Hello,

We fit out robot cells. One of our customers machines large housings, and a single arm has to serve a row of machines there, so it must travel along the floor in front of them. We need a raised floor track, delivered with its six-axis arm. With similar sites to follow, we expect to order about 60 a year.

The arm type is settled, and you would buy it. It has 280 kg payload, weighs about 1.7 t and reaches about 3.2 m from its first axis. Its base is 700 mm square, with eight M20 screws in pairs at the corners and two 16 mm pins 750 mm apart on a diagonal. Our grippers fit an ISO 9409-1-200-12-M16 flange.

The underside of the arm must stand 1.0 to 1.25 m above the floor. We need at least 3.4 m of working travel at 1.5 m/s, and full speed within 1.5 s with the full payload. Stops should repeat within ±0.3 mm. If power fails at full speed, or the control misses the end of travel, the carriage must stop on the track without a hard blow to the arm.

There is 6.7 m by 1.5 m of floor, apart from the cable run to the control cabinet, which stands to one side near the middle. The slab is 250 mm thick and up to 15 mm out of level. Track and arm together may weigh 5 t.

The cabinet runs on 400 V and drives all seven axes. Its cables must unplug at the track. The gripper also needs air at 6 bar. The hall is dusty, with stray chips. The cell is fenced and runs three shifts, and nobody should have to grease the track between monthly visits.

Regards

The designer's answer:

**What the arm does to the track**

Arm, payload and a carriage of about 0.55 t make 2.53 t, so the guides carry 25 kN. The tipping moment matters more. The payload at 3.2 m gives 280 x 9.81 x 3.2 = 8.8 kN m. I allow 11 kN m for the arm's own outstretched parts, and double the sum for a hard stop: 40 kN m, in any direction.

For the drive I count 2.7 t, with the motor's inertia included. At 1.5 m/s that holds 0.5 x 2,700 x 1.5² = 3.0 kJ. No small end stop absorbs this, so the ends of travel need their own design.

**Height: legs or a pedestal**

A low track with a 0.6 m pedestal on the carriage would reach the height. But the pedestal travels too, and lifts the arm further off its guides. At peak braking of 4.9 m/s², arm and payload push with 9.8 kN, so 0.6 m adds 5.9 kN m of tipping. I raise the fixed frame instead, and the arm's base stands at 1,130 mm.

Two box beams, 150 x 250 with 8 mm walls, stand on six pairs of legs at 1,100 pitch. The channel between them takes the cable chain. A chain outside the beams would make the track wider.

The rails are size 45, 750 apart, with three long blocks each. Tipping sideways puts 40 / 0.75 = 53 kN on one rail, or 18 on each of its blocks. Tipping along the track puts 40 / (2 x 0.96) = 21 kN on each end block. A diagonal is worst: with its share of the weight, a block then sees √(18² + 21²) + 25 / 6 = 32 kN, against a rating of 94 kN. That load midway between legs bends the beam by about 0.09 mm.

The levelling screws stand 1,020 apart across the track, so the same moment lifts one side with 39 kN, while half the total weight holds it down with only 19 kN. The frame must therefore be anchored. Each leg has two M20 levelling screws, an M16 hold-down stud, and a floor plate with four M16 anchors set 125 deep. The screws can take up 37 mm where the slab falls away.

**Moving 2.7 t**

A ball screw loses on speed. At 40 mm lead it must turn at 2,250 rpm, and a 57 mm core held at both ends over 4.2 m whirls near 900. I take a ground helical rack, module 4, with a 30-tooth pinion that moves 400 mm a turn.

A 30 N m servo, 100 N m at peak, drives it through a 10:1 right-angle reducer. At 85% efficiency and 63.7 mm pitch radius, that gives 4.0 kN rated and 13.4 kN peak. Full speed in 1.5 s needs 2.7 kN. The motor turns at 2,250 of its 4,000 rpm. Peak torque at the pinion is 850 N m, and the reducer is rated for 900. With smaller losses than the 15% assumed it could pass that, so in driving the amplifier must hold the motor to 90 N m. In braking the reducer's losses add to the motor's torque, so there the amplifier is set to hold the motor to about 72 N m.

The reducer stands on a plate that slides across the carriage to set the mesh. Four screws in slots would hold 13.4 kN only just, by friction. So the plate's ends fit between the walls of a milled seat with 0.12 of play, and those walls take the force: 13,400 / (220 x 3.5) = 17 MPa.

The arm comes whole, with motors, brakes and reducers. At full reach axis 2 holds about 7.6 kN m, where its drive gives 7.65 continuously. Axis 3 holds 6.6 of 6.9 with the payload hanging under the wrist. On estimated masses, margins so thin don't show that the load can be held there for long; the arm maker's masses and torques must settle it before release. A hand stretched forward puts the payload at least 0.28 m further out and adds 0.8 kN m, which axis 3 can hold only briefly. So the controller is set to put longer holds there on the motor's 35 N m brake, which keeps 35 x 270 = 9.45 kN m through the gearing.

**The last metre**

Two polyurethane buffers at each end are rated 250 J apiece, and take less here, because the carriage's 40 mm edge meets only part of their 70 mm faces. They are the last resort, so the carriage must lose its speed before it reaches them. The software limits leave 3,800 of working travel and stand 200 before the buffers.

One long steel cam under the carriage covers inductive switches on the beam. A slow-down switch trips 855 before the buffers. From there the cabinet's safety monitor holds the speed to a ramp down to 0.3 m/s. An overtravel switch trips 190 before the buffers.

If power fails at the slow-down switch, the motor's 35 N m spring brake gives 5.5 kN. It needs 75 mm for its 50 ms delay and 3,040 / 5.5 = 552 mm to stop, which is 627 of 855. The worst place is the end of the ramp, 650 on, where 0.3 m/s needs 37 more: 687 of 855.

If both slow-down and software limit fail, the drive brakes at peak from the overtravel switch. After a 10 ms delay it takes 13.35 x 175.5 = 2.34 kJ, and 0.7 kJ is left at contact. That is more than two buffers hold, so the drive is set to keep braking while they close.

**Making it at 60 a year**

This volume suits sawn tube, laser-cut plate and folded sheet, and repays no dies or casting patterns. The S355 frame is welded in a jig and stress relieved. Only then are the rail pads and rack seats milled, because welding would pull finished seats out of line. Each has a shoulder, so rails and racks are pushed home against an edge.

The carriage is a flame-cut S355 plate, 1,600 x 900 x 40, relieved, levelled and milled. Four 20 mm pads, each in a milled seat, carry the arm's corners, so the deck need not be faced all over. Floors and covers are coated S235 sheet. Trays and ducts are galvanised sheet, which needs no coating after folding.

Rails, racks, reducer, motor, chain, switches and grease pump are bought. The pump feeds the six blocks and a felt pinion that wipes grease onto the rack.

**Cables**

The cabinet plugs into four sockets of different sizes, so none can be swapped, on a closed box at the end of a side tray. The cables pass between the legs, climb a ladder into the channel, and enter the chain at mid-length. Fixed there, the chain need only reach half the travel each way. With the carriage on the far buffers the loop stands about 60 beyond the end plate, so that plate is a U with an open notch. A 10 mm hose brings the air.

**Assembly and service**

Trays and floor plates are anchored first, then the frame is levelled on the plates and held down by its studs. Rails follow, then racks, each set to its neighbour and dowelled. Floors, duct and switches go in while the channel is open. Next come blocks, the carriage with the pinion's guard already under it, drive and chain, then end plates and covers, and the arm last. The mesh screw stays in reach from above.

**Check against the brief**

- Payload 280 kg: met by the arm's rating, but not shown for long holds at full reach, where axis 2 has little spare, and axis 3 none once the hand is stretched forward. The maker's figures are needed first, then a test.
- Arm and tool interfaces: met, eight M20 and two 16 mm pins; twelve M16 on a 200 circle.
- Height: met, 1,130 mm, between 1,000 and 1,250.
- Travel: met, 3,800 mm, of which the longer end stops may take no more than 400.
- Speed: met, 1.5 m/s, up to 655 mm before the limit ahead, where the ramp begins.
- Full speed within 1.5 s: met, 1.0 s at rated force, friction not counted.
- Repeat within ±0.3 mm: to be tested. Mesh play of 0.2 and the reducer's 3 arcmin, 0.06 at the pinion, make 0.26 in all.
- Power failure: met by calculation for the distance, 687 of 855 mm; the brake's delay is to be measured. That the brake can take 3.0 kJ in one stop isn't shown: the motor's maker must confirm it, or the track needs a stronger brake.
- Missed end of travel: missed. The stop rests on the drive's short delay, which is to be tested, and if the drive's braking fails as well, the buffers are overloaded. Before release they must give way to hydraulic shock absorbers that take all 3.0 kJ at each end, on end plates that bear their force. Part of the 400 of spare travel must go into their stroke, since a stop within the buffers' 80 would brake at 1.5² / (2 x 0.08) = 14 m/s² and strike the arm hard. The stroke, the braking that the arm can bear, the plates and the switches' new places have still to be worked out.
- Floor space: met, within 6.7 m by 1.5 m. The track is 1,280 wide, and about 6.3 m long with what overhangs when the buffers are shut.
- Slab: met for the frame's level, with 37 mm of adjustment for 15. The anchors reach 125 into its 250, but their hold has still to be worked out, for which the buyer must state the concrete's grade. The cable ladder has no adjustment, so its tray must be packed up as far as the frame is raised there.
- Mass: met. I estimate 3.9 t; a sum piece by piece comes nearer 4.4 t, still under 5.
- Supply and air: met. The sockets feed all seven motors from the cabinet's 400 V, and the 10 mm hose brings the 6 bar to the arm's panel.
- Cables that unplug: met for power and signals, missed for the cabinet's earth lead, which is screwed to the box's earth bar. The buyer must say whether that one may stay screwed; if not, it needs a plug of its own.
- Dust and monthly greasing: to be tested. The covers shelter only the outer half of each rail, and the rack is open from above. Block seals, hole caps and fresh grease must do the rest; if chips still reach the mesh, the rack needs a cover. Whether the pump's 1.5 l lasts a month has to be worked out from the doses for blocks and rack.
- Three shifts: not shown. The life of guides, rack, reducer and welds has to be worked out from the buyer's moves per hour and usual loads.

The fence alone doesn't guard the pinion, since people stand inside it to teach the arm and set the mesh. So a folded box of 2 mm sheet hangs on four M6 screws under the carriage. It closes off the mesh from below, from the channel and at both ends, where its wings pass 7 above the rack. Its end walls stay 4 clear of the rack's teeth. A floor that ended there too would leave a slot 18 wide beside the rack's seat, right under the mesh. So the floor runs on under the teeth, and the slot is 6 wide. For that ISO 13857 asks 10 between slot and danger, and the teeth mesh just 10 above the guard's underside. With nothing to spare, the folding tolerances have still to be worked out. Holes of 8 mm in the floor let chips fall through. The play is read at the carriage with a dial gauge, the motor's brake shut, so the guard stays on while the mesh is set.

The gripper's hose forbids whole turns of axes 4 and 6, so the controller holds both to 185 degrees each way, which still covers every direction. The hose is to be tested at those limits.

Two changes are not in the model yet: it still has the polyurethane buffers with their end plates, and the screwed earth lead.

design.py (build123d, millimetres) builds the pieces and their assembly, and ends with product, the parts list, where each made piece names the folder of its shop programs. Its other words: bodies: what moves as one, the first standing still; joins: how the copies of a body hold; joints: a tree, each at 0 in the pose drawn; stops: copies that meet at the end of a range; loops: pins that close a linkage; couples: gears, screws, belts and cables; cables: drawn only; order: each copy with the way it comes from, and how far; show: about six seconds of the product at work; stands: false if it is held, hung or bolted down; mounted: what a wall, door or bench holds; carries: the load of its use; yearly: how many are made in a year; spec: the ratings, loads, sizes and flows of such a product; drives: what moves each axis; tools: tool points with their payload; tolerances: datums, sizes and fits that matter, by piece. Part 1 of 5:

FILE: design.py
"""Raised floor track with a rack-driven carriage and a bought six-axis arm. x across, y along from the drive end, z up."""

import math
from functools import cache

from build123d import *


# End plates
LENGTH, WIDTH, TOP = 6000, 950, 1160
END_H, END_T, END_R = 470, 20, 20
END_EDGE = 1  # chamfer round both faces
NOTCH_W, NOTCH_D = 535, 315
END_BOLT_PITCH = 100
BUFFER_X, BUFFER_Z, BUFFER_D, BUFFER_L = 310, 1100, 70, 80

# Welded frame
BEAM_X, BEAM_Z, BEAM_W, BEAM_H = 390, 750, 150, 250
BEAM_WALL, LEG_WALL, MEMBER_WALL, BRACE_WALL = 8, 6, 6, 3
CAP_T = 20
BEAM_L = LENGTH - 2 * (END_T + CAP_T)
BEAM_IN, BEAM_OUT, BEAM_TOP, BEAM_MID = BEAM_X - BEAM_W / 2, BEAM_X + BEAM_W / 2, BEAM_Z + BEAM_H, BEAM_Z + BEAM_H / 2
MID = LENGTH / 2
STATIONS, STATION_PITCH = 6, 1100
STATION_Y = [MID + (k - (STATIONS - 1) / 2) * STATION_PITCH for k in range(STATIONS)]
LEG_D = 200
FOOT_Z, FOOT_T, FOOT_IN, FOOT_OUT = 45, 20, 290, 550
LEG_H = BEAM_Z - FOOT_Z - FOOT_T
GUSSET_T, GUSSET_H = 10, 110
TAB_T, TAB_H, TAB_Z, TAB_CORNER = 10, 125, 685, 45
BRACE, CROSS_BRACE_Z, LONG_BRACE_Z, RAISED_BRACE_Z = 80, 430, 330, 450
CROSS_L, LONG_BRACE_L = 2 * BEAM_IN, STATION_PITCH - LEG_D
MEMBER = 100
MEMBER_Y = [STATION_Y[0] + k * STATION_PITCH / 2 for k in range(2 * STATIONS - 1)]
VENT_D, VENT_AT = 6, 60
JACK_X, JACK_PITCH, JACK_L = 510, 110, 100
PLATE_X, PLATE_W, PLATE_L, PLATE_T = 540, 200, 300, 20
ANCHOR_X, ANCHOR_PITCH, ANCHOR_H = 595, 230, 55  # anchors reach 125 into the slab, and are drawn only above it
INNER_ANCHOR_X, INNER_ANCHOR_PITCH, INNER_ANCHOR_H = 465, 140, 40  # a second pair under the foot, so that its stud pulls between the anchors

# Guides: size 45 profile rail, 45 x 38 with M12 at 105; flanged block 120 wide and 60 high with M12 on 100 x 80
RAIL_X, RAIL_W, RAIL_H, RAIL_PITCH, RAIL_HOLES, RAIL_SINK = 375, 45, 38, 105, 56, 17
RAIL_L = RAIL_PITCH * RAIL_HOLES
PADS, PAD_W, PAD_T, PAD_SEAT, PAD_STEP, JOINT_GAP = 4, 120, 20, 72, 5, 2  # as wide as the beam's flat, so that the welds lie over its webs
PAD_INNER = BEAM_X - PAD_W / 2 - RAIL_X
CAP_H = 4  # plugs over the rails' screws
# The welded frame passes through the gantry mill in four stages, all set to one laser datum. Pads and rack seats are jointed so that each lies within one stage
PAD_L = RAIL_L / PADS - JOINT_GAP
RAIL_Z = BEAM_TOP + PAD_T
CLAMP_D, CLAMP_T, CLAMP_SINK, CLAMP_EDGE, CLAMP_PITCH, CLAMPS = 24, 7, 18, 0.5, 490, 3
CLAMP_DRAW = 0.3  # the screw stands so much nearer the rail than the clamp's bore
BLOCK_W, BLOCK_H, BLOCK_L, BLOCK_STEEL, BLOCK_GAP, BLOCK_FLANGE, BLOCK_HOLES = 120, 60, 171, 129, 9.5, 22, (100, 80)

# Rack and pinion: module 4, helical, 400 of travel a turn
MODULE, TEETH, LEAD, PRESSURE, BACKLASH = 4, 30, 400, 20, 0.2
HELIX = math.degrees(math.acos(MODULE * math.pi * TEETH / LEAD))
TOOTH_PITCH, PINION_R = LEAD / TEETH, LEAD / math.tau
RACKS, RACK_L, RACK_Y, RACK_SIZE, RACK_PITCH, RACK_SINK = 5, 1000, 50, 39, 125, 11
SEAT_W, SEAT_H, SEAT_TOP, SEAT_TAP, DOWEL_PITCH = 35, 42, 984, (21, 27), 930
SEAT_SHOULDER, SEAT_STEP, RACK_GAP = 10, 8, 0.4  # the racks' backs lie on the shoulder; the gap lets a companion rack set each joint
RACK_BACK = 14  # from the screws' line
RACK_DOWEL, RACK_DOWEL_SINK, RACK_KNOCK_OUT = 8, 22, 5
SEAT_X, SEAT_L = SEAT_SHOULDER + RACK_BACK - BEAM_IN, RACK_L - JOINT_GAP
PITCH_X = SEAT_X - RACK_BACK + RACK_SIZE - MODULE
PINION_W, PINION_BORE, PINION_BOLTS, PINION_SCREWS, PINION_PIN = 43, 50, 80, 11, 8  # the reducer's output flange: ISO 9409-1-80-6-M8, with five more M8 between the six
OUTPUT_FLANGE, OUTPUT_SPIGOT, OUTPUT_TAP, PINION_PIN_DEPTH, PINION_SINK = (100, 30), 12, 22, 12, 9
PINION_Z = SEAT_TOP + (RACK_SIZE - PINION_W) / 2
FELT_TEETH, FELT_Y, FELT_W, FELT_BORE = 18, 690, 36, 17
FELT_X, FELT_Z = PITCH_X + FELT_TEETH * TOOTH_PITCH / math.tau, SEAT_TOP + 2

# Carriage
CAR_Y, CAR_L, CAR_W, CAR_T, CAR_R = 1100, 1600, 900, 40, 10
CAR_EDGE = 1.5  # chamfer on the flame-cut edges
SPOT, SEAT_ROOM, SEAT_R = 4, 16, 8  # seats milled in the deck: depth, room round the piece, corner radius
BLOCK_SEAT, BLOCK_STEP, BLOCK_ROOM = (160, 200), 6, 15  # seats under the plate: the rack side's blocks lie on their shoulders, the others have room
CAR_Z = RAIL_Z + BLOCK_H - BLOCK_STEP
DECK = CAR_Z + CAR_T
STROKE = (END_T + BUFFER_L - (CAR_Y - CAR_L / 2), LENGTH - END_T - BUFFER_L - (CAR_Y + CAR_L / 2))  # from buffer to buffer
RUN_OUT = 200  # room to brake between each software limit and its buffers
WORKING_RANGE = (STROKE[0] + RUN_OUT, STROKE[1] - RUN_OUT)
AXLE_AF, AXLE_STUD, AXLE_HEX = 27, 24, CAR_Z - FELT_Z - FELT_W
AXLE_D, AXLE_END, AXLE_OUTLET = FELT_BORE - 0.1, -AXLE_HEX - FELT_W - 0.5, -AXLE_HEX - FELT_W / 3
AXLE_RELIEF, AXLE_BORE, AXLE_TAP, AXLE_INLET = (13, 4), 68, 14, 8
ARM_Y = 1250
BLOCK_Y = [ARM_Y + k * 480 for k in (-1, 0, 1)]
WINDOW, WINDOW_R = 340, 60  # under the arm
ARM_PAD, ARM_PAD_T, ARM_PAD_AT, ARM_BOLT_OFF, ARM_PAD_SCREW, ARM_PAD_SINK = 150, 20, 265, 40, 45, 9
DECK_SEAT = DECK - SPOT
ARM_Z = DECK_SEAT + ARM_PAD_T
ARM_DOWEL, ARM_DOWEL_L, ARM_DOWEL_SINK, KNOCK_OUT = 16, 55, 22, 11  # two pins on the base's diagonal
PIN_PLAY, PIN_SLOT, PIN_LEAD_IN = 0.05, 3, 1  # their room in the arm's base, and the travel of the second in its slot
DRIVE_X, DRIVE_Y, MOTOR_Z = PITCH_X + PINION_R, 530, 1390
DRIVE_PLATE, DRIVE_PLATE_SCREWS, DRIVE_SLIDE, DRIVE_HOLE = (240, 300, 20), (190, 250), 6, 164
DRIVE_PLATE_R, DRIVE_LEAD_IN, DRIVE_SLOT, DRIVE_JACKS = 10, 0.5, 14.5, (0, 250)
DRIVE_PLAY, DRIVE_BAND = 0.12, 0.03  # the plate's ends between the walls of its seat, which take the drive's force; plus or minus on each fitted face
GEAR_FLANGE, GEAR_FLANGE_T, GEAR_PILOT, GEAR_BOLTS, GEAR_RATIO = (216, 180), 16, 160, (188, 112), 10
GEAR_Z, MOTOR_FACE = DECK_SEAT + DRIVE_PLATE[2], 120
ADJUSTER, ADJUSTER_X, ADJUSTER_PITCH, ADJUSTER_SCREW_Z = (30, 90, 25), DRIVE_X + 152, 56, 10
MOTOR, MOTOR_L, MOTOR_PILOT, MOTOR_BOLTS, MOTOR_SHAFT, MOTOR_FLANGE_T = 174, 260, 114.3, 200, 35, 18  # servo flange: pilot 114.3, bolt circle 200
MOTOR_KEY, MOTOR_KEY_AT = (10, 8, 45), (MOTOR_SHAFT / 2 - 5, 0, 40)
HUB_COLLAR, HUB_SCREW_AT, HUB_SCREW_SEAT, HUB_PLUG = (80, 26), (-28, 21 - MOTOR_FACE), 12, 18  # the reducer's clamping hub
STAND_X, STAND_Y, STAND_W, STAND_WAIST, STAND_H, STAND_FOOT, STAND_T = 280, 445, 160, 96, 270, 80, 8
STAND_SCREWS, STAND_SCREW_X, PUMP_SCREW_Z, PUMP_TAP = 110, 216, 1358, 20
MANIFOLD_AT, MANIFOLD, MANIFOLD_SCREWS, TUBE_HOLE_AT = (120, 700), (150, 30, 25), 130, (330, 560)
CAM_X, CAM_Y, CAM_HANGER, CAM_T, CAM_Z, CAM_SCREWS, CAM_SCREW_X = 266, (557, 1643), 135, 3, 979, 90, -22
CAM_L, CAM_RIB, CAM_R = CAM_Y[1] - CAM_Y[0] + CAM_HANGER, 25, 10  # the cam's foot and a low rib run on from one hanger to the other
CAM_GAP = CAM_L - 2 * CAM_HANGER
GUARD_T, GUARD_H, GUARD_WALL, GUARD_FLANGE, GUARD_HOLES = 2, 100, 77, 110, (192, 120)  # the sheet box round the pinion, measured from its axis; its floor passes over the chain's guides
GUARD_SIDE, GUARD_MOUTH, GUARD_WING, GUARD_WING_H = 87, PINION_R - 2 * MODULE, 138, 44  # toward the channel, up to the rack's teeth, and over the rack
GUARD_LIP = 68  # the floor runs on under the rack's teeth, and still passes them by 1 when the carriage is lowered beside its place
SWITCH_PLATE, SWITCH_PLATE_Y, SWITCH_Z, SWITCH_PLATE_SCREWS, SWITCH_PITCH = (280, 40, 6), (375, 1040), 940, 120, 210  # the switches stand at the plates' ends
SWITCH, SWITCH_SCREWS = (25, 40, 55), 24
EARTH_AT, FRAME_EARTH, LOCK_T, LUG_T, LUG_L = (-20, 1750), (2750, 800), 0.7, 2, 20.5
BOX_AT, BOX, BOX_SCREWS, GLAND_Y, GLAND_Z = (-260, 1745), (150, 220, 130), 245, (-85, -45, 5), (20, 78)
DECK_LANES = {8: (-368, 852), 10: (-394, 826), 15: (-424, 798)}  # cable: its x beside the arm's base, and its y in front of it
CLIPS = {d: [*((x, ARM_Y + y + 25 * k) for y in (270, -110, -310)), end] for k, ((d, (x, _)), end) in enumerate(zip(DECK_LANES.items(), ((290, 600), (70, 480), (25, 480))))}  # its P-clips
CLIP_REACH, CLIP_WALL, CLIP_LEGS = {15: 16, 10: 14.5, 8: 14}, 2.8, 2.2

# Cable chain, covers and trays
FLOOR_Z, FLOOR_T, FLOOR_W, FLOOR_SCREW_X, FLOOR_SCREW_OFF = BEAM_Z + MEMBER, 3, 616, 255, 25
FLOOR_TOP, FLOOR_L = FLOOR_Z + FLOOR_T, MID - END_T - 2 * JOINT_GAP
CHAIN_X, CHAIN_W, CHAIN_H, CHAIN_PITCH, CHAIN_SIDE = -70, 200, 70, 100, 16
CHAIN_BEND, CHAIN_CHEEK, CHAIN_PIN = 30, 50, 20
CHAIN_RUNS = (7, 7, 20)  # links on the floor, in the bend and on top
CHAIN_R = CHAIN_PITCH / 2 / math.sin(math.pi / 2 / CHAIN_RUNS[1])
CHAIN_LOW = FLOOR_TOP + CHAIN_H / 2 + 1
CHAIN_HIGH = CHAIN_LOW + 2 * CHAIN_R
CHAIN_FIXED_Y, CHAIN_MOVING_Y, CHAIN_SCREWS, CHAIN_END_T, CHAIN_END = MID + FLOOR_SCREW_OFF, 1725, 130, 8, 75
LANES = {"arm signal": (74, 15), "wrist power": (53, 21), "arm power": (26, 26), "earth": (5, 7), "pump": (-6, 8), "track encoder": (-18, 10), "track power": (-34, 15), "air": (-50, 10)}  # x in the chain, diameter
CHAIN_LOOP_Y = CHAIN_FIXED_Y + CHAIN_END + CHAIN_RUNS[0] * CHAIN_PITCH
BRACKET_W, BRACKET_T, BRACKET_Y, BRACKET_LEG, BRACKET_SCREW_Y = 220, 6, 1790, 90, 1850
BRACKET_TOP = CHAIN_HIGH - CHAIN_H / 2 - 1
GUIDE_GAP, GUIDE_H, GUIDE_FOOT, GUIDE_FLARE, GUIDE_T, GUIDE_L, GUIDE_SCREW = 220, 100, 34, 14, 2, 1328, 21
GUIDE_Y = [MEMBER_Y[8] + s * (GUIDE_L + JOINT_GAP) / 2 for s in (-1, 1)]
DUCT_X, DUCT_W, DUCT_H, DUCT_Y, DUCT_L, LID_LIP, THIN = -45, 150, 73, 30, 1464, 20, 1.5
LID_PLAY, LID_Z, LID_SCREW_Z, LID_SCREW_PITCH = 0.25, DUCT_H + 0.7, -12, 1100  # the duct's edges bear in the lid's bends
DUCT_STARTS = (DUCT_Y, DUCT_Y + DUCT_L + JOINT_GAP)  # in two lengths
RISER_Y, RISER = 2750, (128, 240)  # the cables' way up
GROMMET_X, GROMMET_Y, GROMMET_HOLE = 220, 560, 20
SHEET_HOLE, SHEET_SLOT = 7, 4  # M6 through stacked sheets; the slots' travel
COVER_T, COVER_Z, COVER_IN, COVER_SCREW_Z, COVER_PITCH, COVER_SCREWS = 3, 935, 372, 957, 485, 7
COVER_L = MID - END_T - JOINT_GAP / 2
COVER_Y = [MID + s * (COVER_L + JOINT_GAP) / 2 for s in (-1, 1)]
ANGLE_X, ANGLE_W, ANGLE_T, ANGLE_PITCH, ANGLE_DOWN, ANGLE_REACH = 417, 56, 5, 30, 20, 40
ANGLE_EDGE = 14
TRAYS, TRAY_W, TRAY_H, TRAY_L, TRAY_Z, TRAY_SCREWS = 5, 300, 100, 1200, 165, 200
SPLICE_HOLES, SPLICE_PITCH, SPLICE_FIRST, SPLICE_ROWS = 5, 25, 20, (35, 70)
SIDE_TRAY_L = 1500
TRESTLE_W, TRESTLE_B, TRESTLE_T, TRESTLE_FOOT, TRESTLE_ANCHORS, TRESTLE_ANCHOR_H = 250, 40, 4, (330, 50, 5), 295, 24
LADDER_Y, LADDER_W, LADDER_T, LADDER_LEG, LADDER_SCREWS = 2625, 130, 3, 50, (60, 90)  # carries the rising cables
LADDER_H = FLOOR_Z - TRAY_Z - THIN
TEE_LEG, TEE_BOLT, SPLICE_H = 40, 25, 65

# The closed box at the side tray's end, where the cabinet's cables plug in; x from its front into the tray
SOCKET_BOX, SOCKET_WALL, SOCKET_LID, SOCKET_LEDGE, SOCKET_BOX_TAP = (220, 260, 135), 6, 15, (75, 14), 12
HOUSINGS, HOUSING_W, HOUSING_CUT_W, HOUSING_SCREWS_W = {6: (48, 70), 10: (60, 83), 16: (82, 103), 24: (108, 130)}, 43, 35, 32  # heavy-duty connectors 6B to 24B: cut-out, screw pitch
SOCKETS = {"Power socket": (24, -50, 38), "Wrist socket": (16, -55, 98), "Track socket": (10, 73, 38), "Signal socket": (6, 65, 98)}  # size, y, z
GLANDS = {26: (40, 44, 38), 21: (32, 36, 32), 15: (25, 27, 29), 10: (20, 22, 24), 8: (16, 18, 22), 5: (12, 14, 19)}  # cable: thread, across flats, height
GLAND_AT = {"arm power": (26, -60, 44), "wrist power": (21, -60, 98), "track power": (15, 40, 36), "pump": (8, 80, 36), "arm signal": (15, 35, 102), "track encoder": (10, 75, 102),
            **{f"switch {k}": (5, 10 + 20 * k, 69) for k in range(5)}}  # cable, y, z
LEDGE_X, LEDGE_EARTHS, LEDGE_CLIP_Y = SOCKET_BOX[0] + 60, (-22, -100, -118), 118

# The arm, from the underside of its base
SHOULDER_Y, SHOULDER_Z, LOWER_ARM, ELBOW_RISE, FOREARM, HAND = -410, 855, 1120, 250, 1800, 280
LEAN = 67  # the lower arm, back from upright
CRANK, CRANK_DIP, ROD_X, ROD_W = 500, 5, 55, 70
BASE, BASE_T, BASE_H, TURRET_Z = 700, 35, 219, 290
EAR_IN, EAR_OUT, EAR_R, LIP_Z, TURRET_DECK, HUB_R = 228, 330, 245, 675, 440, 232
SADDLE_Z = 660  # the lower arm clears the turret's saddle at the forward end of axis 2
SWING_MOTOR = (-125, 205)
WRIST_MOTOR, WRIST_MOTOR_L, WRIST_MOTOR_R, TAIL = 130, 190, 100, 290
FORK_X, FORK_Y, FORK_Z, FORK, FORK_WALL = 312, (-440, 170), 400, (185, 60, 105), 9
REDUCERS = {"swing": (510, 71), "main": (420, 116), "roll": (335, 76), "wrist": (255, 60)}  # across, long
ROLL_AT, PITCH_AT, TWIST_AT, HAND_SKIRT = 440, 204, 165, 162  # the wrist's reducers and the hand's rim, from its centre
CAST_WALL, THIN_WALL = 12, 10
HOSE, HOSE_AT = 60, (258, 85)
PANEL_AT, PANEL_ROUNDS, SOCKET_FACE = (172, 600, 108), 74, 26
PLUGS = {"Power plug": (24, 70, 26), "Wrist plug": (16, 0, 21), "Signal plug": (6, -70, 15)}  # connector size, x on the panel, cable
PLUG_L, PLUG_EAR, PLUG_SCREW_X = 72, 6, 28
TOOL_FACE, TOOL_PILOT, TOOL_BOLTS, TOOL_PIN, TOOL_TAP = 250, 125, 200, 12, 24  # ISO 9409-1-200-12-M16

CLEAR = {4: 4.5, 5: 5.5, 6: 6.6, 8: 9, 10: 11, 12: 13.5, 16: 17.5, 20: 22}
PITCH = {4: 0.7, 5: 0.8, 6: 1, 8: 1.25, 10: 1.5, 12: 1.75, 16: 2, 18: 1.5, 20: 2.5}
COUNTERBORE = {8: 15, 10: 18, 12: 20}
REAM_STOCK, REAM_ROOM = 0.2, 0.5
EDGE_BREAK = 0.3  # brushed onto the cut edges of what is too long to tumble
CUT = Mode.SUBTRACT
SIDES = (-1, 1)


def grid(dx, dy, at=(0, 0)):
    """The corners of a rectangle; a pair if one side is 0."""
    return sorted({(at[0] + i * dx / 2, at[1] + j * dy / 2) for i in SIDES for j in SIDES})


def row(count, pitch):
    return [(k - (count - 1) / 2) * pitch for k in range(count)]


def ring(count, d, start=0):
    return [(d / 2 * math.cos(a), d / 2 * math.sin(a)) for a in (math.radians(start + k * 360 / count) for k in range(count))]


# Hole patterns, each in its piece's coordinates
PAD_HOLES = [(0, y) for y in row(RAIL_HOLES // PADS, RAIL_PITCH)]
CLAMP_HOLES = [((RAIL_W + CLAMP_D) / 2 - CLAMP_DRAW, y) for y in row(CLAMPS, CLAMP_PITCH)]
BEAM_TOP_HOLES = {d: [(RAIL_X - BEAM_X + x, pad + y) for pad in row(PADS, RAIL_L / PADS) for x, y in points] for d, points in ((12, PAD_HOLES), (8, CLAMP_HOLES))}
RACK_HOLES = [(0, y) for y in row(RACK_L // RACK_PITCH, RACK_PITCH)]
DOWEL_HOLES = grid(0, DOWEL_PITCH)
COVER_HOLES = row(COVER_SCREWS, COVER_PITCH)
BEAM_COVER_HOLES = [y - MID + dy for y in COVER_Y for dy in COVER_HOLES]
BEAM_SWITCH_HOLES = [s * (MID - y) + dy for s in SIDES for y in SWITCH_PLATE_Y for dy in row(2, SWITCH_PLATE_SCREWS)]
BEAM_VENT = (BEAM_L / 2 - VENT_AT, VENT_AT - BEAM_H / 2)
BEAM_EARTH_HOLE = (MID - FRAME_EARTH[0], FRAME_EARTH[1] - BEAM_MID)
SWITCH_HOLES = [y + dy for y in row(2, SWITCH_PITCH) for dy in row(2, SWITCH_SCREWS)]
END_BOLTS = grid(2 * BEAM_X, END_BOLT_PITCH, (0, BEAM_MID))
END_ANGLE_HOLES = [(s * ANGLE_X + dx, TOP - ANGLE_DOWN) for s in SIDES for dx in row(2, ANGLE_PITCH)]
ANGLE_HOLES = grid(ANGLE_PITCH, 0, (0, COVER_T - ANGLE_DOWN))
STRAP_HOLES = grid(ANGLE_PITCH, 2 * ANGLE_REACH + JOINT_GAP)
GUIDE_HOLES_X = row(2, GUIDE_GAP + 2 * GUIDE_SCREW)
MEMBER_HOLES = [*grid(2 * FLOOR_SCREW_X, 2 * FLOOR_SCREW_OFF), *((CHAIN_X + x, 0) for x in GUIDE_HOLES_X), (DUCT_X, 0), *grid(CHAIN_SCREWS, 0, (CHAIN_X, FLOOR_SCREW_OFF))]
FLOOR_SCREWS = {s: [(x, MID + s * (abs(MEMBER_Y[k] - MID) + FLOOR_SCREW_OFF)) for k in (0, 2, 4, 5) for x in row(2, 2 * FLOOR_SCREW_X)] for s in SIDES}
DUCT_SCREWS = [(DUCT_X, MEMBER_Y[k]) for k in (0, 2, 3, 4)]
LADDER_FOOT, LADDER_HEAD = (grid(0, LADDER_SCREWS[1], (s * LADDER_SCREWS[0] / 2, 0)) for s in (1, -1))
LADDER_FOOT_SCREWS, LADDER_HEAD_SCREWS = ([(DUCT_X - v, LADDER_Y + u) for u, v in points] for points in (LADDER_FOOT, LADDER_HEAD))
GUIDE_SCREWS = [(CHAIN_X + x, MEMBER_Y[k]) for k in (6, 7, 9, 10) for x in GUIDE_HOLES_X]
GUIDE_HOLES = sorted(s * (MEMBER_Y[k] - GUIDE_Y[0]) for k in (6, 7) for s in SIDES)
CHAIN_FIXED_SCREWS = grid(CHAIN_SCREWS, 0, (CHAIN_X, CHAIN_FIXED_Y))
SPLICE_AT = [SPLICE_FIRST + k * SPLICE_PITCH for k in range(SPLICE_HOLES)]
SPLICE_BOLTS = [(s * SPLICE_AT[k], z) for s in SIDES for k, z in zip((0, -1), SPLICE_ROWS)]
ARM_PADS = grid(2 * ARM_PAD_AT, 2 * ARM_PAD_AT)
ARM_BOLTS = [(x + s * math.copysign(ARM_BOLT_OFF, x), y - s * math.copysign(ARM_BOLT_OFF, y)) for x, y in ARM_PADS for s in SIDES]
ARM_PAD_SCREWS = [(x + s * math.copysign(ARM_PAD_SCREW, x), y + s * math.copysign(ARM_PAD_SCREW, y)) for x, y in ARM_PADS for s in SIDES]
ARM_PAD_HOLES = [(s * ARM_PAD_SCREW, s * ARM_PAD_SCREW) for s in SIDES]
SOCKET_HOLES = [p for size, y, z in SOCKETS.values() for p in grid(HOUSINGS[size][1], HOUSING_SCREWS_W, (y, z))]
SOCKET_BOX_FEET, SOCKET_LID_HOLES = grid(140, TRAY_SCREWS, (140, 0)), grid(SOCKET_BOX[0] - 20, SOCKET_BOX[1] - 20, (SOCKET_BOX[0] / 2, 0))
LEDGE_HOLES = [(LEDGE_X, y) for y in (*LEDGE_EARTHS, LEDGE_CLIP_Y - CLIP_REACH[10])]
LID_HOLES = [DUCT_L / 2 + y for y in row(2, LID_SCREW_PITCH)]
PLATE_ANCHORS = [*grid(0, ANCHOR_PITCH, (ANCHOR_X - PLATE_X, 0)), *grid(0, INNER_ANCHOR_PITCH, (INNER_ANCHOR_X - PLATE_X, 0))]
PINION_HOLES, PINION_PIN_AT = ring(PINION_SCREWS + 1, PINION_BOLTS)[1:], [(PINION_BOLTS / 2, 0)]
BRACKET_TOP_HOLES = grid(0, CHAIN_SCREWS, (BRACKET_Y - CHAIN_MOVING_Y, 0))
BLOCKS = [(s * RAIL_X, y) for s in SIDES for y in BLOCK_Y]
PLUG_HOLES = {size: [(s * PLUG_SCREW_X, s * cut / 4) for s in SIDES] for size, (cut, _) in HOUSINGS.items()}
PANEL_HOLES = [(x + dx, z) for size, x, _ in PLUGS.values() for dx, z in PLUG_HOLES[size]]
TOOL_HOLES = ring(12, TOOL_BOLTS, 15)

# The carriage's holes, in the track's x and y
BLOCK_SCREWS = [p for at in BLOCKS for p in grid(*BLOCK_HOLES, at)]
DRIVE_SCREWS = grid(*DRIVE_PLATE_SCREWS, (DRIVE_X, DRIVE_Y))
ADJUSTER_SCREWS = grid(0, ADJUSTER_PITCH, (ADJUSTER_X, DRIVE_Y))
STAND_FOOT_SCREWS = grid(0, STAND_SCREWS, (STAND_SCREW_X, STAND_Y))
BRACKET_SCREWS = grid(CHAIN_SCREWS, 0, (CHAIN_X, BRACKET_SCREW_Y))
BOX_FOOT_SCREWS = grid(0, BOX_SCREWS, BOX_AT)
CAM_TOP_SCREWS = [p for y in CAM_Y for p in grid(0, CAM_SCREWS, (CAM_X + CAM_SCREW_X, y))]
MANIFOLD_TOP_SCREWS = grid(MANIFOLD_SCREWS, 0, MANIFOLD_AT)
GUARD_SCREWS = grid(*GUARD_HOLES[::-1], (DRIVE_X, DRIVE_Y))
CLIP_SCREWS = [(x + CLIP_REACH[d], y) for d, points in CLIPS.items() for x, y in points]
ARM_DOWELS = [(x, ARM_Y + y) for x, y in ARM_PADS if x == y]
DECK_SEATS = {(ARM_PAD + SEAT_ROOM, ARM_PAD + SEAT_ROOM): [(x, ARM_Y + y) for x, y in ARM_PADS], (DRIVE_PLATE[0] + SEAT_ROOM, DRIVE_PLATE[1]): [(DRIVE_X, DRIVE_Y)]}
BLOCK_SEATS = [(x + math.copysign((BLOCK_SEAT[0] - BLOCK_W) / 2 - BLOCK_ROOM * (x > 0), x), y) for x, y in BLOCKS]
HOLD_DOWNS = grid(500, 0, (0, ARM_Y))  # for the mill's table
CAR_THROUGH_TAPS = {20: [(x, ARM_Y + y) for x, y in ARM_BOLTS], 16: [(FELT_X, FELT_Y)], 12: DRIVE_SCREWS, 10: ADJUSTER_SCREWS + HOLD_DOWNS, 8: STAND_FOOT_SCREWS + BRACKET_SCREWS}
CAR_TOP_TAPS = {8: [(x, ARM_Y + y) for x, y in ARM_PAD_SCREWS], 6: [*BOX_FOOT_SCREWS, EARTH_AT, *CLIP_SCREWS]}
CAR_UNDER_TAPS = {6: [*CAM_TOP_SCREWS, *MANIFOLD_TOP_SCREWS, *GUARD_SCREWS]}
TAP_DEPTH, DRILL_DEPTH, BLOCK_SINK, TUBE_HOLE = 18, 23, 13, 12

# Folded sections: the middle line of the sheet across (x, z), and the thickness
FOLDS = {
    "cover": ([(COVER_T / 2, 0), (COVER_T / 2, TOP - COVER_Z - COVER_T / 2), (COVER_IN - BEAM_OUT, TOP - COVER_Z - COVER_T / 2)], COVER_T),
    "angle": ([(ANGLE_T / 2, -32), (ANGLE_T / 2, -ANGLE_T / 2), (ANGLE_REACH + ANGLE_EDGE, -ANGLE_T / 2)], ANGLE_T),
    "guide": ([(GUIDE_FOOT, GUIDE_T / 2), (GUIDE_T / 2, GUIDE_T / 2), (GUIDE_T / 2, GUIDE_H), (GUIDE_FLARE + GUIDE_T / 2, GUIDE_H + GUIDE_FLARE)], GUIDE_T),
    "duct": ([(s * (DUCT_W - THIN) / 2, z) for s, z in ((-1, DUCT_H), (-1, THIN / 2), (1, THIN / 2), (1, DUCT_H))], THIN),
    "lid": ([(s * ((DUCT_W + THIN) / 2 + LID_PLAY), z) for s, z in ((-1, -LID_LIP), (-1, THIN / 2), (1, THIN / 2), (1, -LID_LIP))], THIN),
    "tray": ([(s * (TRAY_W - THIN) / 2, z) for s, z in ((-1, TRAY_H), (-1, THIN / 2), (1, THIN / 2), (1, TRAY_H))], THIN),
    "trestle": ([(s * TRESTLE_W / 2, z) for s in SIDES for z in (TRESTLE_FOOT[2], TRAY_Z - TRESTLE_T / 2)[::-s]], TRESTLE_T),
    "ladder": ([(LADDER_LEG, LADDER_T / 2), (0, LADDER_T / 2), (0, LADDER_H - LADDER_T / 2), (-LADDER_LEG, LADDER_H - LADDER_T / 2)], LADDER_T),
    "tee": ([(TEE_LEG, THIN / 2), (THIN / 2, THIN / 2), (THIN / 2, TEE_LEG)], THIN),
    "stand": ([(-STAND_FOOT, STAND_T / 2), (-STAND_T / 2, STAND_T / 2), (-STAND_T / 2, STAND_H)], STAND_T),
    "bracket": ([(-BRACKET_LEG, BRACKET_T / 2), (0, BRACKET_T / 2), (0, BRACKET_TOP - DECK - BRACKET_T / 2), (BRACKET_LEG, BRACKET_TOP - DECK - BRACKET_T / 2)], BRACKET_T),
    "cam": ([(-38, -CAM_T / 2), (0, -CAM_T / 2), (0, CAM_Z - CAR_Z + CAM_T / 2), (39, CAM_Z - CAR_Z + CAM_T / 2)], CAM_T),
    "guard": ([(s * x, z) for s in SIDES for x, z in ((GUARD_FLANGE, -GUARD_T / 2), (GUARD_WALL, -GUARD_T / 2), (GUARD_WALL, GUARD_T / 2 - GUARD_H))[::-s]], GUARD_T),
    "guard side": ([(GUARD_SIDE - 30, GUARD_T / 2 - GUARD_H), (GUARD_SIDE, GUARD_T / 2 - GUARD_H), (GUARD_SIDE, -GUARD_T)], GUARD_T),
}


# ---------------------------------------------------------------- features

def across(axis, at=0.0):
    """The plane square to an axis; its u and v are the other two axes in the order x, y, z."""
    return {"X": Plane.YZ.offset(at), "Y": Plane.XZ.offset(-at), "Z": Plane.XY.offset(at)}[axis]


def prism(sketch, axis, start, end, mode=Mode.ADD):
    """Extrudes a flat sketch along an axis."""
    way = Vector(*(a == axis for a in "XYZ")) * math.copysign(1, end - start)
    extrude(across(axis, start) * sketch, abs(end - start), dir=way, mode=mode)


def rounds(axis, d, start, end, at=((0, 0),), mode=Mode.ADD, bore=0):
    """Bosses, rings or holes along an axis."""
    with BuildSketch() as section:
        with Locations(*at):
            Circle(d / 2)
            if bore:
                Circle(bore / 2, mode=CUT)
    prism(section.sketch, axis, start, end, mode)


def holes(axis, d, start, end, at=((0, 0),)):
    rounds(axis, d, start, end, at, CUT)


def slab(axis, w, h, start, end, at=((0, 0),), r=0, corner=0, mode=Mode.ADD):
    """Rectangular pads or pockets along an axis, with round or chamfered corners."""
    with BuildSketch() as section:
        with Locations(*at):
            RectangleRounded(w, h, r) if r else Rectangle(w, h)
        if corner:
            chamfer(section.vertices(), corner)
    prism(section.sketch, axis, start, end, mode)


def hexagon(af, start, end, mode=Mode.ADD):
    with BuildSketch() as section:
        RegularPolygon(af / 2, 6, major_radius=False)
    prism(section.sketch, "Z", start, end, mode)


def slots(axis, length, d, start, end, at, turn=0):
    with BuildSketch() as section:
        with Locations(*at):
            SlotCenterToCenter(length, d, rotation=turn)
    prism(section.sketch, axis, start, end, CUT)


def outline(points):
    """A polygon; a point's third number rounds that corner."""
    with BuildSketch() as face:
        with BuildLine():
            Polyline(*(p[:2] for p in points), close=True)
        make_face()
        for p in points:
            if len(p) > 2:
                fillet(face.vertices().sort_by_distance((*p[:2], 0))[0], p[2])
    return face.sketch


def turned(profile, axis="Z", mode=Mode.ADD):
    """Revolves an outline of (radius, place along the axis)."""
    plane = {"Z": Plane.XZ, "Y": Plane.XY, "X": Plane(origin=(0, 0, 0), x_dir=(0, 1, 0), z_dir=(0, 0, -1))}[axis]
    revolve(plane * outline(profile), getattr(Axis, axis), mode=mode)


def blind(d, pitch, face, way, at, depth=TAP_DEPTH, drilled=DRILL_DEPTH):
    """Tapped blind holes along z, with the tap drill's hole and point beyond the thread."""
    core = round(d - pitch + 0.01, 1) / 2
    with BuildPart(mode=Mode.PRIVATE) as cutter:
        turned([(r, face + way * z) for r, z in ((0, 0), (d / 2, 0), (d / 2, depth), (core, depth), (core, drilled), (0, drilled + core * math.tan(math.radians(31))))])
    with Locations(*at):
        add(cutter.part, mode=CUT)


def reamed(d, face, at, depth):
    """Blind H7 holes down z; the drill goes a little deeper than the reamer."""
    blind(d, REAM_STOCK, face, -1, at, depth, depth + REAM_ROOM)


def hollow_section(axis, w, h, wall, start, end):
    """Cold-formed tube: outside corners of two walls."""
    slab(axis, w, h, start, end, r=2 * wall)
    slab(axis, w - 2 * wall, h - 2 * wall, start, end, r=wall, mode=CUT)


def bend_radius(t):
    return t if t < 6 else 1.5 * t


def folded(name, start, end):
    """A section of FOLDS along y."""
    line, t = FOLDS[name]
    points = [Vector(p) for p in line]
    ways = [(b - a).normalized() for a, b in zip(points, points[1:])]
    sides = []
    for s in SIDES:
        side = []
        for k, p in enumerate(points):
            a, b = ways[max(k - 1, 0)], ways[min(k, len(ways) - 1)]
            q = p + Vector(-a.Y - b.Y, a.X + b.X) * (s * t / 2 / (1 + a.dot(b)))
            bend = a.cross(b).Z * s
            side.append((q.X, q.Y) if abs(bend) < 1e-6 else (q.X, q.Y, bend_radius(t) + t * (bend < 0)))
        sides += side[::s]
    prism(outline(sides), "Y", start, end)


def break_edges(part, size=EDGE_BREAK):
    """Chamfers the cut edges of a sheet, plate or tube; bends, and the short edges across a wall."""
    normals = {}
    for face in part.faces():
        for edge in face.edges().filter_by(lambda e: e.length > 10):
            normals.setdefault(edge, []).append(face.normal_at(edge @ 0.5))
    chamfer([edge for edge, (a, b) in normals.items() if abs(a.dot(b)) < 0.5], size)


def flowing(axis, rows, wall=0.0, mode=Mode.ADD, steps=3):
    """A smooth body through rows (place, u0, u1, v0, v1, corner radius), resampled so that it never overshoots them; with wall, the room inside it."""
    rates = [[(q - p) / (b[0] - a[0]) for p, q in zip(a, b)] for a, b in zip(rows, rows[1:])]
    slopes = [rates[0], *([2 * p * q / (p + q) if p * q > 0 else 0 for p, q in zip(a, b)] for a, b in zip(rates, rates[1:])), rates[-1]]
    count, wires = steps * (len(rows) - 1), []
    for i in range(count + 1):
        s = rows[0][0] + (rows[-1][0] - rows[0][0]) * i / count
        k = min(sum(r[0] < s for r in rows[1:]), len(rows) - 2)
        h = rows[k + 1][0] - rows[k][0]
        t = (s - rows[k][0]) / h
        _, u0, u1, v0, v1, r = [(1 + 2 * t) * (1 - t) ** 2 * a + t * (1 - t) ** 2 * h * p + t * t * (3 - 2 * t) * b + t * t * (t - 1) * h * q for a, b, p, q in zip(rows[k], rows[k + 1], slopes[k], slopes[k + 1])]
        with BuildSketch() as section:
            with Locations(((u0 + u1) / 2, (v0 + v1) / 2)):
                RectangleRounded(u1 - u0 - 2 * wall, v1 - v0 - 2 * wall, max(r - wall, 6))
        wires.append((across(axis, s) * section.sketch).face().outer_wire())
    add(Solid.make_loft(wires), mode=mode)


def helical_wheel(teeth, width, backlash):
    """Left-hand involute teeth of the rack's module; at z = 0 a tooth stands on +x."""
    pitch_r = teeth * TOOTH_PITCH / math.tau
    angle = math.atan(math.tan(math.radians(PRESSURE)) / math.cos(math.radians(HELIX)))
    base_r, tip_r, root_r = pitch_r * math.cos(angle), pitch_r + MODULE, pitch_r - 1.25 * MODULE
    involute = lambda a: math.tan(a) - a
    half = lambda r: (TOOTH_PITCH / 2 - backlash) / (2 * pitch_r) + involute(angle) - involute(math.acos(min(base_r / r, 1)))
    polar = lambda r, a: (r * math.cos(a), r * math.sin(a))
    foot = max(base_r, root_r)
    radii = [foot + (tip_r - foot) * f for f in (0, 0.08, 0.25, 0.5, 0.75, 1)]
    with BuildSketch() as section:
        with BuildLine():
            for k in range(teeth):
                a, b = k * math.tau / teeth, (k + 1) * math.tau / teeth
                for s in SIDES:
                    Line(polar(root_r, a + s * half(root_r)), polar(foot, a + s * half(foot)))
                    Spline(*(polar(r, a + s * half(r)) for r in radii))
                ThreePointArc(polar(tip_r, a - half(tip_r)), polar(tip_r, a), polar(tip_r, a + half(tip_r)))
                ThreePointArc(polar(root_r, a + half(root_r)), polar(root_r, (a + b) / 2), polar(root_r, b - half(root_r)))
        make_face()
    add(Solid.extrude_linear_with_rotation(section.face(), (0, 0, 0), (0, 0, width), -math.degrees(width * math.tan(math.radians(HELIX)) / pitch_r)))


# ---------------------------------------------------------------- frame

def make_beam(switches=False):
    """Outer face toward +x, centred."""
    with BuildPart() as beam:
        hollow_section("Y", BEAM_W, BEAM_H, BEAM_WALL, -BEAM_L / 2, BEAM_L / 2)
        break_edges(beam.part)
        holes("X", 6, 0, BEAM_W / 2, [(y, COVER_SCREW_Z - BEAM_MID) for y in BEAM_COVER_HOLES])
        holes("X", VENT_D, 0, -BEAM_W / 2, [BEAM_VENT])
        for d, at in BEAM_TOP_HOLES.items():
            holes("Z", d, 0, BEAM_H / 2, at)
        if switches:
            holes("X", 6, 0, -BEAM_W / 2, [(y, SWITCH_Z - BEAM_MID) for y in BEAM_SWITCH_HOLES])
        else:
            holes("X", 6, 0, -BEAM_W / 2, [BEAM_EARTH_HOLE])
    return beam.part


def make_rack_beam():
    return make_beam()


def make_switch_beam():
    return make_beam(switches=True)


def make_beam_cap():
    with BuildPart() as cap:
        slab("Z", BEAM_W - BEAM_WALL, BEAM_H - BEAM_WALL, 0, CAP_T, r=1.5 * BEAM_WALL)
        holes("Z", 20, 0, CAP_T, grid(0, END_BOLT_PITCH))
    return cap.part


def make_leg():
    with BuildPart() as leg:
        hollow_section("Z", BEAM_W, LEG_D, LEG_WALL, 0, LEG_H)
        holes("X", VENT_D, 0, -BEAM_W / 2, [(0, VENT_AT)])
    return leg.part


def make_leg_tab():
    with BuildPart() as tab:
        w = LEG_D / 2
        prism(outline([(-w, 0), (w, 0), (w, TAB_H - TAB_CORNER, 30), (w - TAB_CORNER, TAB_H, 30), (TAB_CORNER - w, TAB_H, 30), (-w, TAB_H - TAB_CORNER, 30)]), "Z", 0, TAB_T)
    return tab.part


def make_cross_member():
    with BuildPart() as member:
        hollow_section("X", MEMBER, MEMBER, MEMBER_WALL, -CROSS_L / 2, CROSS_L / 2)
        holes("Z", 6, 0, MEMBER / 2, MEMBER_HOLES)
        holes("Z", VENT_D, 0, -MEMBER / 2, [(CROSS_L / 2 - VENT_AT, 0)])
    return member.part


def make_brace(length):
    with BuildPart() as brace:
        hollow_section("X", BRACE, BRACE, BRACE_WALL, -length / 2, length / 2)
        holes("Z", VENT_D, 0, -BRACE / 2, [(length / 2 - VENT_AT, 0)])
    return brace.part


def make_cross_brace():
    return make_brace(CROSS_L)


def make_long_brace():
    return make_brace(LONG_BRACE_L)


def make_foot():
    """x from the leg's middle, outward."""
    with BuildPart() as foot:
        slab("Z", FOOT_OUT - FOOT_IN, LEG_D, 0, FOOT_T, [((FOOT_IN + FOOT_OUT) / 2 - BEAM_X, 0)])
        holes("Z", 20, 0, FOOT_T, grid(0, JACK_PITCH, (JACK_X - BEAM_X, 0)))
        holes("Z", CLEAR[20], 0, FOOT_T, [(JACK_X - BEAM_X, 0)])
    return foot.part


def make_gusset():
    with BuildPart() as gusset:
        inner, outer = FOOT_IN - BEAM_X, FOOT_OUT - BEAM_X
        prism(outline([(inner, 0), (outer, 0), (outer, FOOT_T + 5), (BEAM_W / 2, GUSSET_H), (inner, GUSSET_H, 5)]), "Z", -GUSSET_T / 2, GUSSET_T / 2)
    return gusset.part


def make_floor_plate():
    with BuildPart() as plate:
        slab("Z", PLATE_W, PLATE_L, 0, PLATE_T, r=25)
        holes("Z", 18, 0, PLATE_T, PLATE_ANCHORS)
        holes("Z", 16, 0, PLATE_T, [(JACK_X - PLATE_X, 0)])
    return plate.part


def make_rail_pad():
    """x from the rail's middle; the rail's shoulder is on -x."""
    with BuildPart() as pad:
        slab("Z", PAD_W, PAD_L, 0, PAD_T + PAD_STEP, [(PAD_INNER + PAD_W / 2, 0)])
        slab("Z", PAD_SEAT, PAD_L, PAD_T, PAD_T + PAD_STEP, [((PAD_SEAT - RAIL_W) / 2, 0)], mode=CUT)
        holes("Z", 12, 0, PAD_T, PAD_HOLES)
        holes("Z", 8, 0, PAD_T, CLAMP_HOLES)
    return pad.part


def make_rail_clamp():
    """Its countersunk screw stands off centre, and draws it against the rail."""
    with BuildPart() as clamp:
        r, e, bore, sink = CLAMP_D / 2, CLAMP_EDGE, CLEAR[8] / 2, CLAMP_SINK / 2
        turned([(bore, 0), (r - e, 0), (r, e), (r, CLAMP_T - e), (r - e, CLAMP_T), (sink, CLAMP_T), (bore, CLAMP_T + bore - sink)])
    return clamp.part


def make_rack_seat():
    """The seat is z = 0, x from the screws' line; the shoulder stands between the rack and the beam."""
    with BuildPart() as seat:
        back = -RACK_BACK - SEAT_SHOULDER
        prism(outline([(back, -SEAT_H), (back + SEAT_W, -SEAT_H), (back + SEAT_W, 0), (-RACK_BACK, 0), (-RACK_BACK, SEAT_STEP), (back, SEAT_STEP)]), "Y", -SEAT_L / 2, SEAT_L / 2)
        blind(10, 1.5, 0, -1, RACK_HOLES, *SEAT_TAP)
        reamed(RACK_DOWEL, 0, DOWEL_HOLES, RACK_DOWEL_SINK)  # through the rack once it is set
        holes("Z", RACK_KNOCK_OUT, -SEAT_H, 0, DOWEL_HOLES)
    return seat.part

def make_end_plate():
    """y is the height above the floor."""
    with BuildPart() as plate:
        w, n, low, notch = WIDTH / 2, NOTCH_W / 2, TOP - END_H, TOP - NOTCH_D
        prism(outline([(s * x, y, END_R) for s in SIDES for x, y in ((n, notch), (n, TOP), (w, TOP), (w, low))[::-s]]), "Z", 0, END_T)
        break_edges(plate.part, END_EDGE)
        holes("Z", CLEAR[20], 0, END_T, END_BOLTS)
        holes("Z", CLEAR[12], 0, END_T, grid(2 * BUFFER_X, 0, (0, BUFFER_Z)))
        holes("Z", 5, 0, END_T, END_ANGLE_HOLES)
    return plate.part


# ---------------------------------------------------------------- sheet metal

def make_guide_cover():
    with BuildPart() as cover:
        folded("cover", -COVER_L / 2, COVER_L / 2)
        break_edges(cover.part)
        slots("X", SHEET_SLOT, SHEET_HOLE, 0, COVER_T, [(y, COVER_SCREW_Z - COVER_Z) for y in COVER_HOLES])
        slots("Z", SHEET_SLOT, 6, TOP - COVER_Z - COVER_T, TOP - COVER_Z, grid(ANGLE_PITCH, COVER_L - 2 * ANGLE_REACH, (ANGLE_X - BEAM_OUT, 0)), 90)
    return cover.part


def make_cover_strap():
    """Ties two covers together under their joint."""
    with BuildPart() as strap:
        slab("Z", ANGLE_W, 2 * (ANGLE_REACH + ANGLE_EDGE) + JOINT_GAP, 0, ANGLE_T, r=5)
        holes("Z", 5, 0, ANGLE_T, STRAP_HOLES)
    return strap.part


def make_cover_angle():
    with BuildPart() as angle:
        folded("angle", -ANGLE_W / 2, ANGLE_W / 2)
        holes("X", CLEAR[5], 0, ANGLE_T, ANGLE_HOLES)
        holes("Z", 5, -ANGLE_T, 0, grid(0, ANGLE_PITCH, (ANGLE_REACH, 0)))
    return angle.part


def make_floor(side, screws):
    """y as on the track."""
    with BuildPart() as floor:
        slab("Z", FLOOR_W, FLOOR_L, 0, FLOOR_T, [(0, MID + side * (FLOOR_L + JOINT_GAP) / 2)], r=3)
        if side < 0:
            slab("Z", *RISER, 0, FLOOR_T, [(DUCT_X, RISER_Y)], r=8, mode=CUT)
        break_edges(floor.part)
        holes("Z", SHEET_HOLE, 0, FLOOR_T, FLOOR_SCREWS[side] + screws)
        if side > 0:
            holes("Z", GROMMET_HOLE, 0, FLOOR_T, [(GROMMET_X, LENGTH - GROMMET_Y)])
    return floor.part


def make_duct_floor():
    return make_floor(-1, DUCT_SCREWS + LADDER_HEAD_SCREWS)


def make_chain_floor():
    return make_floor(1, GUIDE_SCREWS + CHAIN_FIXED_SCREWS)


def make_chain_guide():
    with BuildPart() as guide:
        folded("guide", -GUIDE_L / 2, GUIDE_L / 2)
        break_edges(guide.part)
        holes("Z", SHEET_HOLE, 0, GUIDE_T, [(GUIDE_SCREW, y) for y in GUIDE_HOLES])
    return guide.part


def make_duct(riser=False):
    """y as on the track."""
    start = DUCT_STARTS[riser]
    with BuildPart() as duct:
        folded("duct", start, start + DUCT_L)
        if riser:
            slab("Z", *RISER, 0, THIN, [(0, RISER_Y)], r=8, mode=CUT)
        break_edges(duct.part)
        holes("Z", SHEET_HOLE, 0, THIN, [(x - DUCT_X, y) for x, y in DUCT_SCREWS + LADDER_HEAD_SCREWS if start < y < start + DUCT_L])
        holes("X", 3.2, -DUCT_W / 2, DUCT_W / 2, [(start + y, LID_Z + LID_SCREW_Z) for y in LID_HOLES])
        if not riser:
            holes("X", GROMMET_HOLE, 0, DUCT_W / 2, [(GROMMET_Y, DUCT_H / 2)])
    return duct.part


def make_riser_duct():
    return make_duct(riser=True)


def make_duct_lid():
    with BuildPart() as lid:
        folded("lid", 0, DUCT_L)
        break_edges(lid.part)
        holes("X", 5, -DUCT_W, DUCT_W, [(y, LID_SCREW_Z) for y in LID_HOLES])
    return lid.part


def make_tray(length=TRAY_L, gate=False, box=False):
    with BuildPart() as tray:
        folded("tray", -length / 2, length / 2)
        holes("X", CLEAR[6], -TRAY_W / 2, TRAY_W / 2, [(s * (length / 2 - y), z) for s in SIDES for y in SPLICE_AT for z in SPLICE_ROWS])
        holes("Z", CLEAR[6], 0, THIN, grid(TRAY_SCREWS, 0))
        slots("Z", 18, 7, 0, THIN, [(x, s * (length / 2 - SPLICE_AT[0])) for s in SIDES for x in row(5, 45)])
        if gate:
            slab("X", TRAY_W - 20, 2 * (TRAY_H - 12), -TRAY_W / 2, 0, [(RISER_Y - MID, TRAY_H)], r=10, mode=CUT)
            holes("X", CLEAR[6], -TRAY_W / 2, 0, [(RISER_Y - MID + s * (TRAY_W / 2 + TEE_BOLT), z) for s in SIDES for z in SPLICE_ROWS])
            holes("Z", CLEAR[6], 0, THIN, [(x, y - MID) for x, y in LADDER_FOOT_SCREWS])
        if box:
            holes("Z", CLEAR[6], 0, THIN, [(y, length / 2 - x) for x, y in SOCKET_BOX_FEET])
        break_edges(tray.part)
    return tray.part


def make_tee_tray():
    return make_tray(gate=True)


def make_side_tray():
    return make_tray(SIDE_TRAY_L, box=True)


def make_splice_plate():
    with BuildPart() as plate:
        slab("Z", 2 * SPLICE_AT[-1] + 30, SPLICE_H, 0, THIN, [(0, sum(SPLICE_ROWS) / 2)], r=5)
        break_edges(plate.part)
        holes("Z", CLEAR[6], 0, THIN, SPLICE_BOLTS)
    return plate.part


def make_tee_angle():
    """Its leg along x lies on the side tray, that along z on the tee tray."""
    with BuildPart() as angle:
        folded("tee", -SPLICE_H / 2, SPLICE_H / 2)
        holes("Z", CLEAR[6], 0, THIN, grid(0, SPLICE_ROWS[1] - SPLICE_ROWS[0], (SPLICE_FIRST, 0)))
        holes("X", CLEAR[6], 0, THIN, grid(SPLICE_ROWS[1] - SPLICE_ROWS[0], 0, (0, TEE_BOLT)))
    return angle.part


def make_cable_ladder():
    """x runs along the track; the cables are tied through its slots."""
    with BuildPart() as ladder:
        folded("ladder", -LADDER_W / 2, LADDER_W / 2)
        break_edges(ladder.part)
        holes("Z", SHEET_HOLE, 0, LADDER_T, LADDER_FOOT)
        holes("Z", SHEET_HOLE, LADDER_H - LADDER_T, LADDER_H, LADDER_HEAD)
        slots("X", 8, 6, -LADDER_T, LADDER_T, [(y, LADDER_H / 2 + z) for y in row(5, 22) for z in row(3, 180)], 90)
    return ladder.part


def make_trestle():
    with BuildPart() as trestle:
        folded("trestle", -TRESTLE_B / 2, TRESTLE_B / 2)
        holes("Z", SHEET_HOLE, TRAY_Z - TRESTLE_T, TRAY_Z, grid(TRAY_SCREWS, 0))
    return trestle.part


def make_trestle_foot():
    with BuildPart() as foot:
        slab("Z", *TRESTLE_FOOT[:2], 0, TRESTLE_FOOT[2], r=5)
        break_edges(foot.part)
        holes("Z", CLEAR[8], 0, TRESTLE_FOOT[2], grid(TRESTLE_ANCHORS, 0))
    return foot.part


def make_switch_plate():
    with BuildPart() as plate:
        slab("Z", *SWITCH_PLATE[:2], 0, SWITCH_PLATE[2], r=5)
        slots("Z", 24, CLEAR[6], 0, SWITCH_PLATE[2], grid(SWITCH_PLATE_SCREWS, 0))
        holes("Z", 5, 0, SWITCH_PLATE[2], [(x, 0) for x in SWITCH_HOLES])
    return plate.part


# ---------------------------------------------------------------- carriage

def make_carriage():
    """x and y as on the track, underside on z = 0."""
    with BuildPart() as plate:
        slab("Z", CAR_W, CAR_L, 0, CAR_T, [(0, CAR_Y)], r=CAR_R)
        slab("Z", WINDOW, WINDOW, 0, CAR_T, [(0, ARM_Y)], r=WINDOW_R, mode=CUT)
        break_edges(plate.part, CAR_EDGE)
        holes("Z", DRIVE_HOLE, 0, CAR_T, [(DRIVE_X, DRIVE_Y)])
        slab("Z", *BLOCK_SEAT, 0, BLOCK_STEP, BLOCK_SEATS, r=SEAT_R, mode=CUT)
        for size, at in DECK_SEATS.items():
            slab("Z", *size, CAR_T - SPOT, CAR_T, at, r=SEAT_R, mode=CUT)
        holes("Z", KNOCK_OUT, 0, CAR_T, ARM_DOWELS)
        reamed(ARM_DOWEL, CAR_T, ARM_DOWELS, ARM_DOWEL_SINK)
        holes("Z", CLEAR[12], 0, CAR_T, BLOCK_SCREWS)
        holes("Z", COUNTERBORE[12], CAR_T - BLOCK_SINK, CAR_T, BLOCK_SCREWS)
        holes("Z", TUBE_HOLE, 0, CAR_T, [TUBE_HOLE_AT])
        for d, at in CAR_THROUGH_TAPS.items():
            holes("Z", d, 0, CAR_T, at)
        for d, at in CAR_TOP_TAPS.items():
            blind(d, PITCH[d], CAR_T, -1, at)
        for d, at in CAR_UNDER_TAPS.items():
            blind(d, PITCH[d], 0, 1, at)
    return plate.part


def make_arm_pad():
    with BuildPart() as pad:
        slab("Z", ARM_PAD, ARM_PAD, 0, ARM_PAD_T)
        holes("Z", CLEAR[20], 0, ARM_PAD_T, [(s * ARM_BOLT_OFF, -s * ARM_BOLT_OFF) for s in SIDES])
        holes("Z", CLEAR[ARM_DOWEL], 0, ARM_PAD_T)
        holes("Z", CLEAR[8], 0, ARM_PAD_T, ARM_PAD_HOLES)
        holes("Z", COUNTERBORE[8], ARM_PAD_T - ARM_PAD_SINK, ARM_PAD_T, ARM_PAD_HOLES)
    return pad.part


def make_reducer_plate():
    with BuildPart() as plate:
        w, length, t = DRIVE_PLATE
        slab("Z", w, length - DRIVE_PLAY, 0, t, r=DRIVE_PLATE_R)
        chamfer(plate.edges().group_by(Axis.Z)[0], DRIVE_LEAD_IN)
        r = GEAR_PILOT / 2
        turned([(0, 0), (r, 0), (r, t - DRIVE_LEAD_IN), (r + DRIVE_LEAD_IN, t), (0, t)], mode=CUT)  # H7, for the reducer's pilot
        holes("Z", 12, 0, t, grid(*GEAR_BOLTS))
        holes("Z", 8, 0, t, grid(*DRIVE_JACKS))  # for jacking screws
        slots("Z", DRIVE_SLIDE, DRIVE_SLOT, 0, t, grid(*DRIVE_PLATE_SCREWS))
    return plate.part


def make_adjuster():
    with BuildPart() as block:
        slab("Z", *ADJUSTER[:2], 0, ADJUSTER[2])
        holes("Z", CLEAR[10], 0, ADJUSTER[2], grid(0, ADJUSTER_PITCH))
        holes("X", 10, -ADJUSTER[0] / 2, ADJUSTER[0] / 2, [(0, ADJUSTER_SCREW_Z)])
    return block.part


def make_felt_axle():
    """z = 0 bears on the carriage. Grease comes in at the side of the hexagon, and leaves inside the felt."""
    with BuildPart() as axle:
        r, end, root, relief = AXLE_D / 2, AXLE_END, AXLE_RELIEF[0] / 2, AXLE_RELIEF[1]
        hexagon(AXLE_AF, -AXLE_HEX, 0)
        turned([(0, end), (r - 0.5, end), (r, end + 0.5), (r, -AXLE_HEX), (0, -AXLE_HEX)])
        turned([(0, 0), (root, 0), (root, relief), (8, relief), (8, AXLE_STUD - 8 + root), (root, AXLE_STUD), (0, AXLE_STUD)])
        blind(6, PITCH[6], end, 1, [(0, 0)], AXLE_TAP, AXLE_BORE)
        holes("Y", 5, 0, AXLE_AF / 2, [(0, -AXLE_HEX / 2)])
        holes("Y", 6, AXLE_AF / 2 - AXLE_INLET, AXLE_AF / 2, [(0, -AXLE_HEX / 2)])
        holes("Y", 3, 0, r, [(0, AXLE_OUTLET)])
    return axle.part


def make_pump_stand():
    with BuildPart() as stand:
        folded("stand", -STAND_W / 2, STAND_W / 2)
        with BuildSketch() as waist:
            for s in SIDES:
                with BuildLine():
                    ThreePointArc((s * STAND_W / 2, 30), (s * STAND_WAIST / 2, STAND_H / 2 - 8), (s * STAND_W / 2, STAND_H - 46))
                    Line((s * STAND_W / 2, 30), (s * STAND_W / 2, STAND_H - 46))
                make_face()
        prism(waist.sketch, "X", -STAND_T, 0, CUT)
        holes("Z", CLEAR[8], 0, STAND_T, grid(0, STAND_SCREWS, (STAND_SCREW_X - STAND_X, 0)))
        holes("X", CLEAR[8], -STAND_T, 0, grid(STAND_SCREWS, 0, (0, PUMP_SCREW_Z - DECK)))
    return stand.part
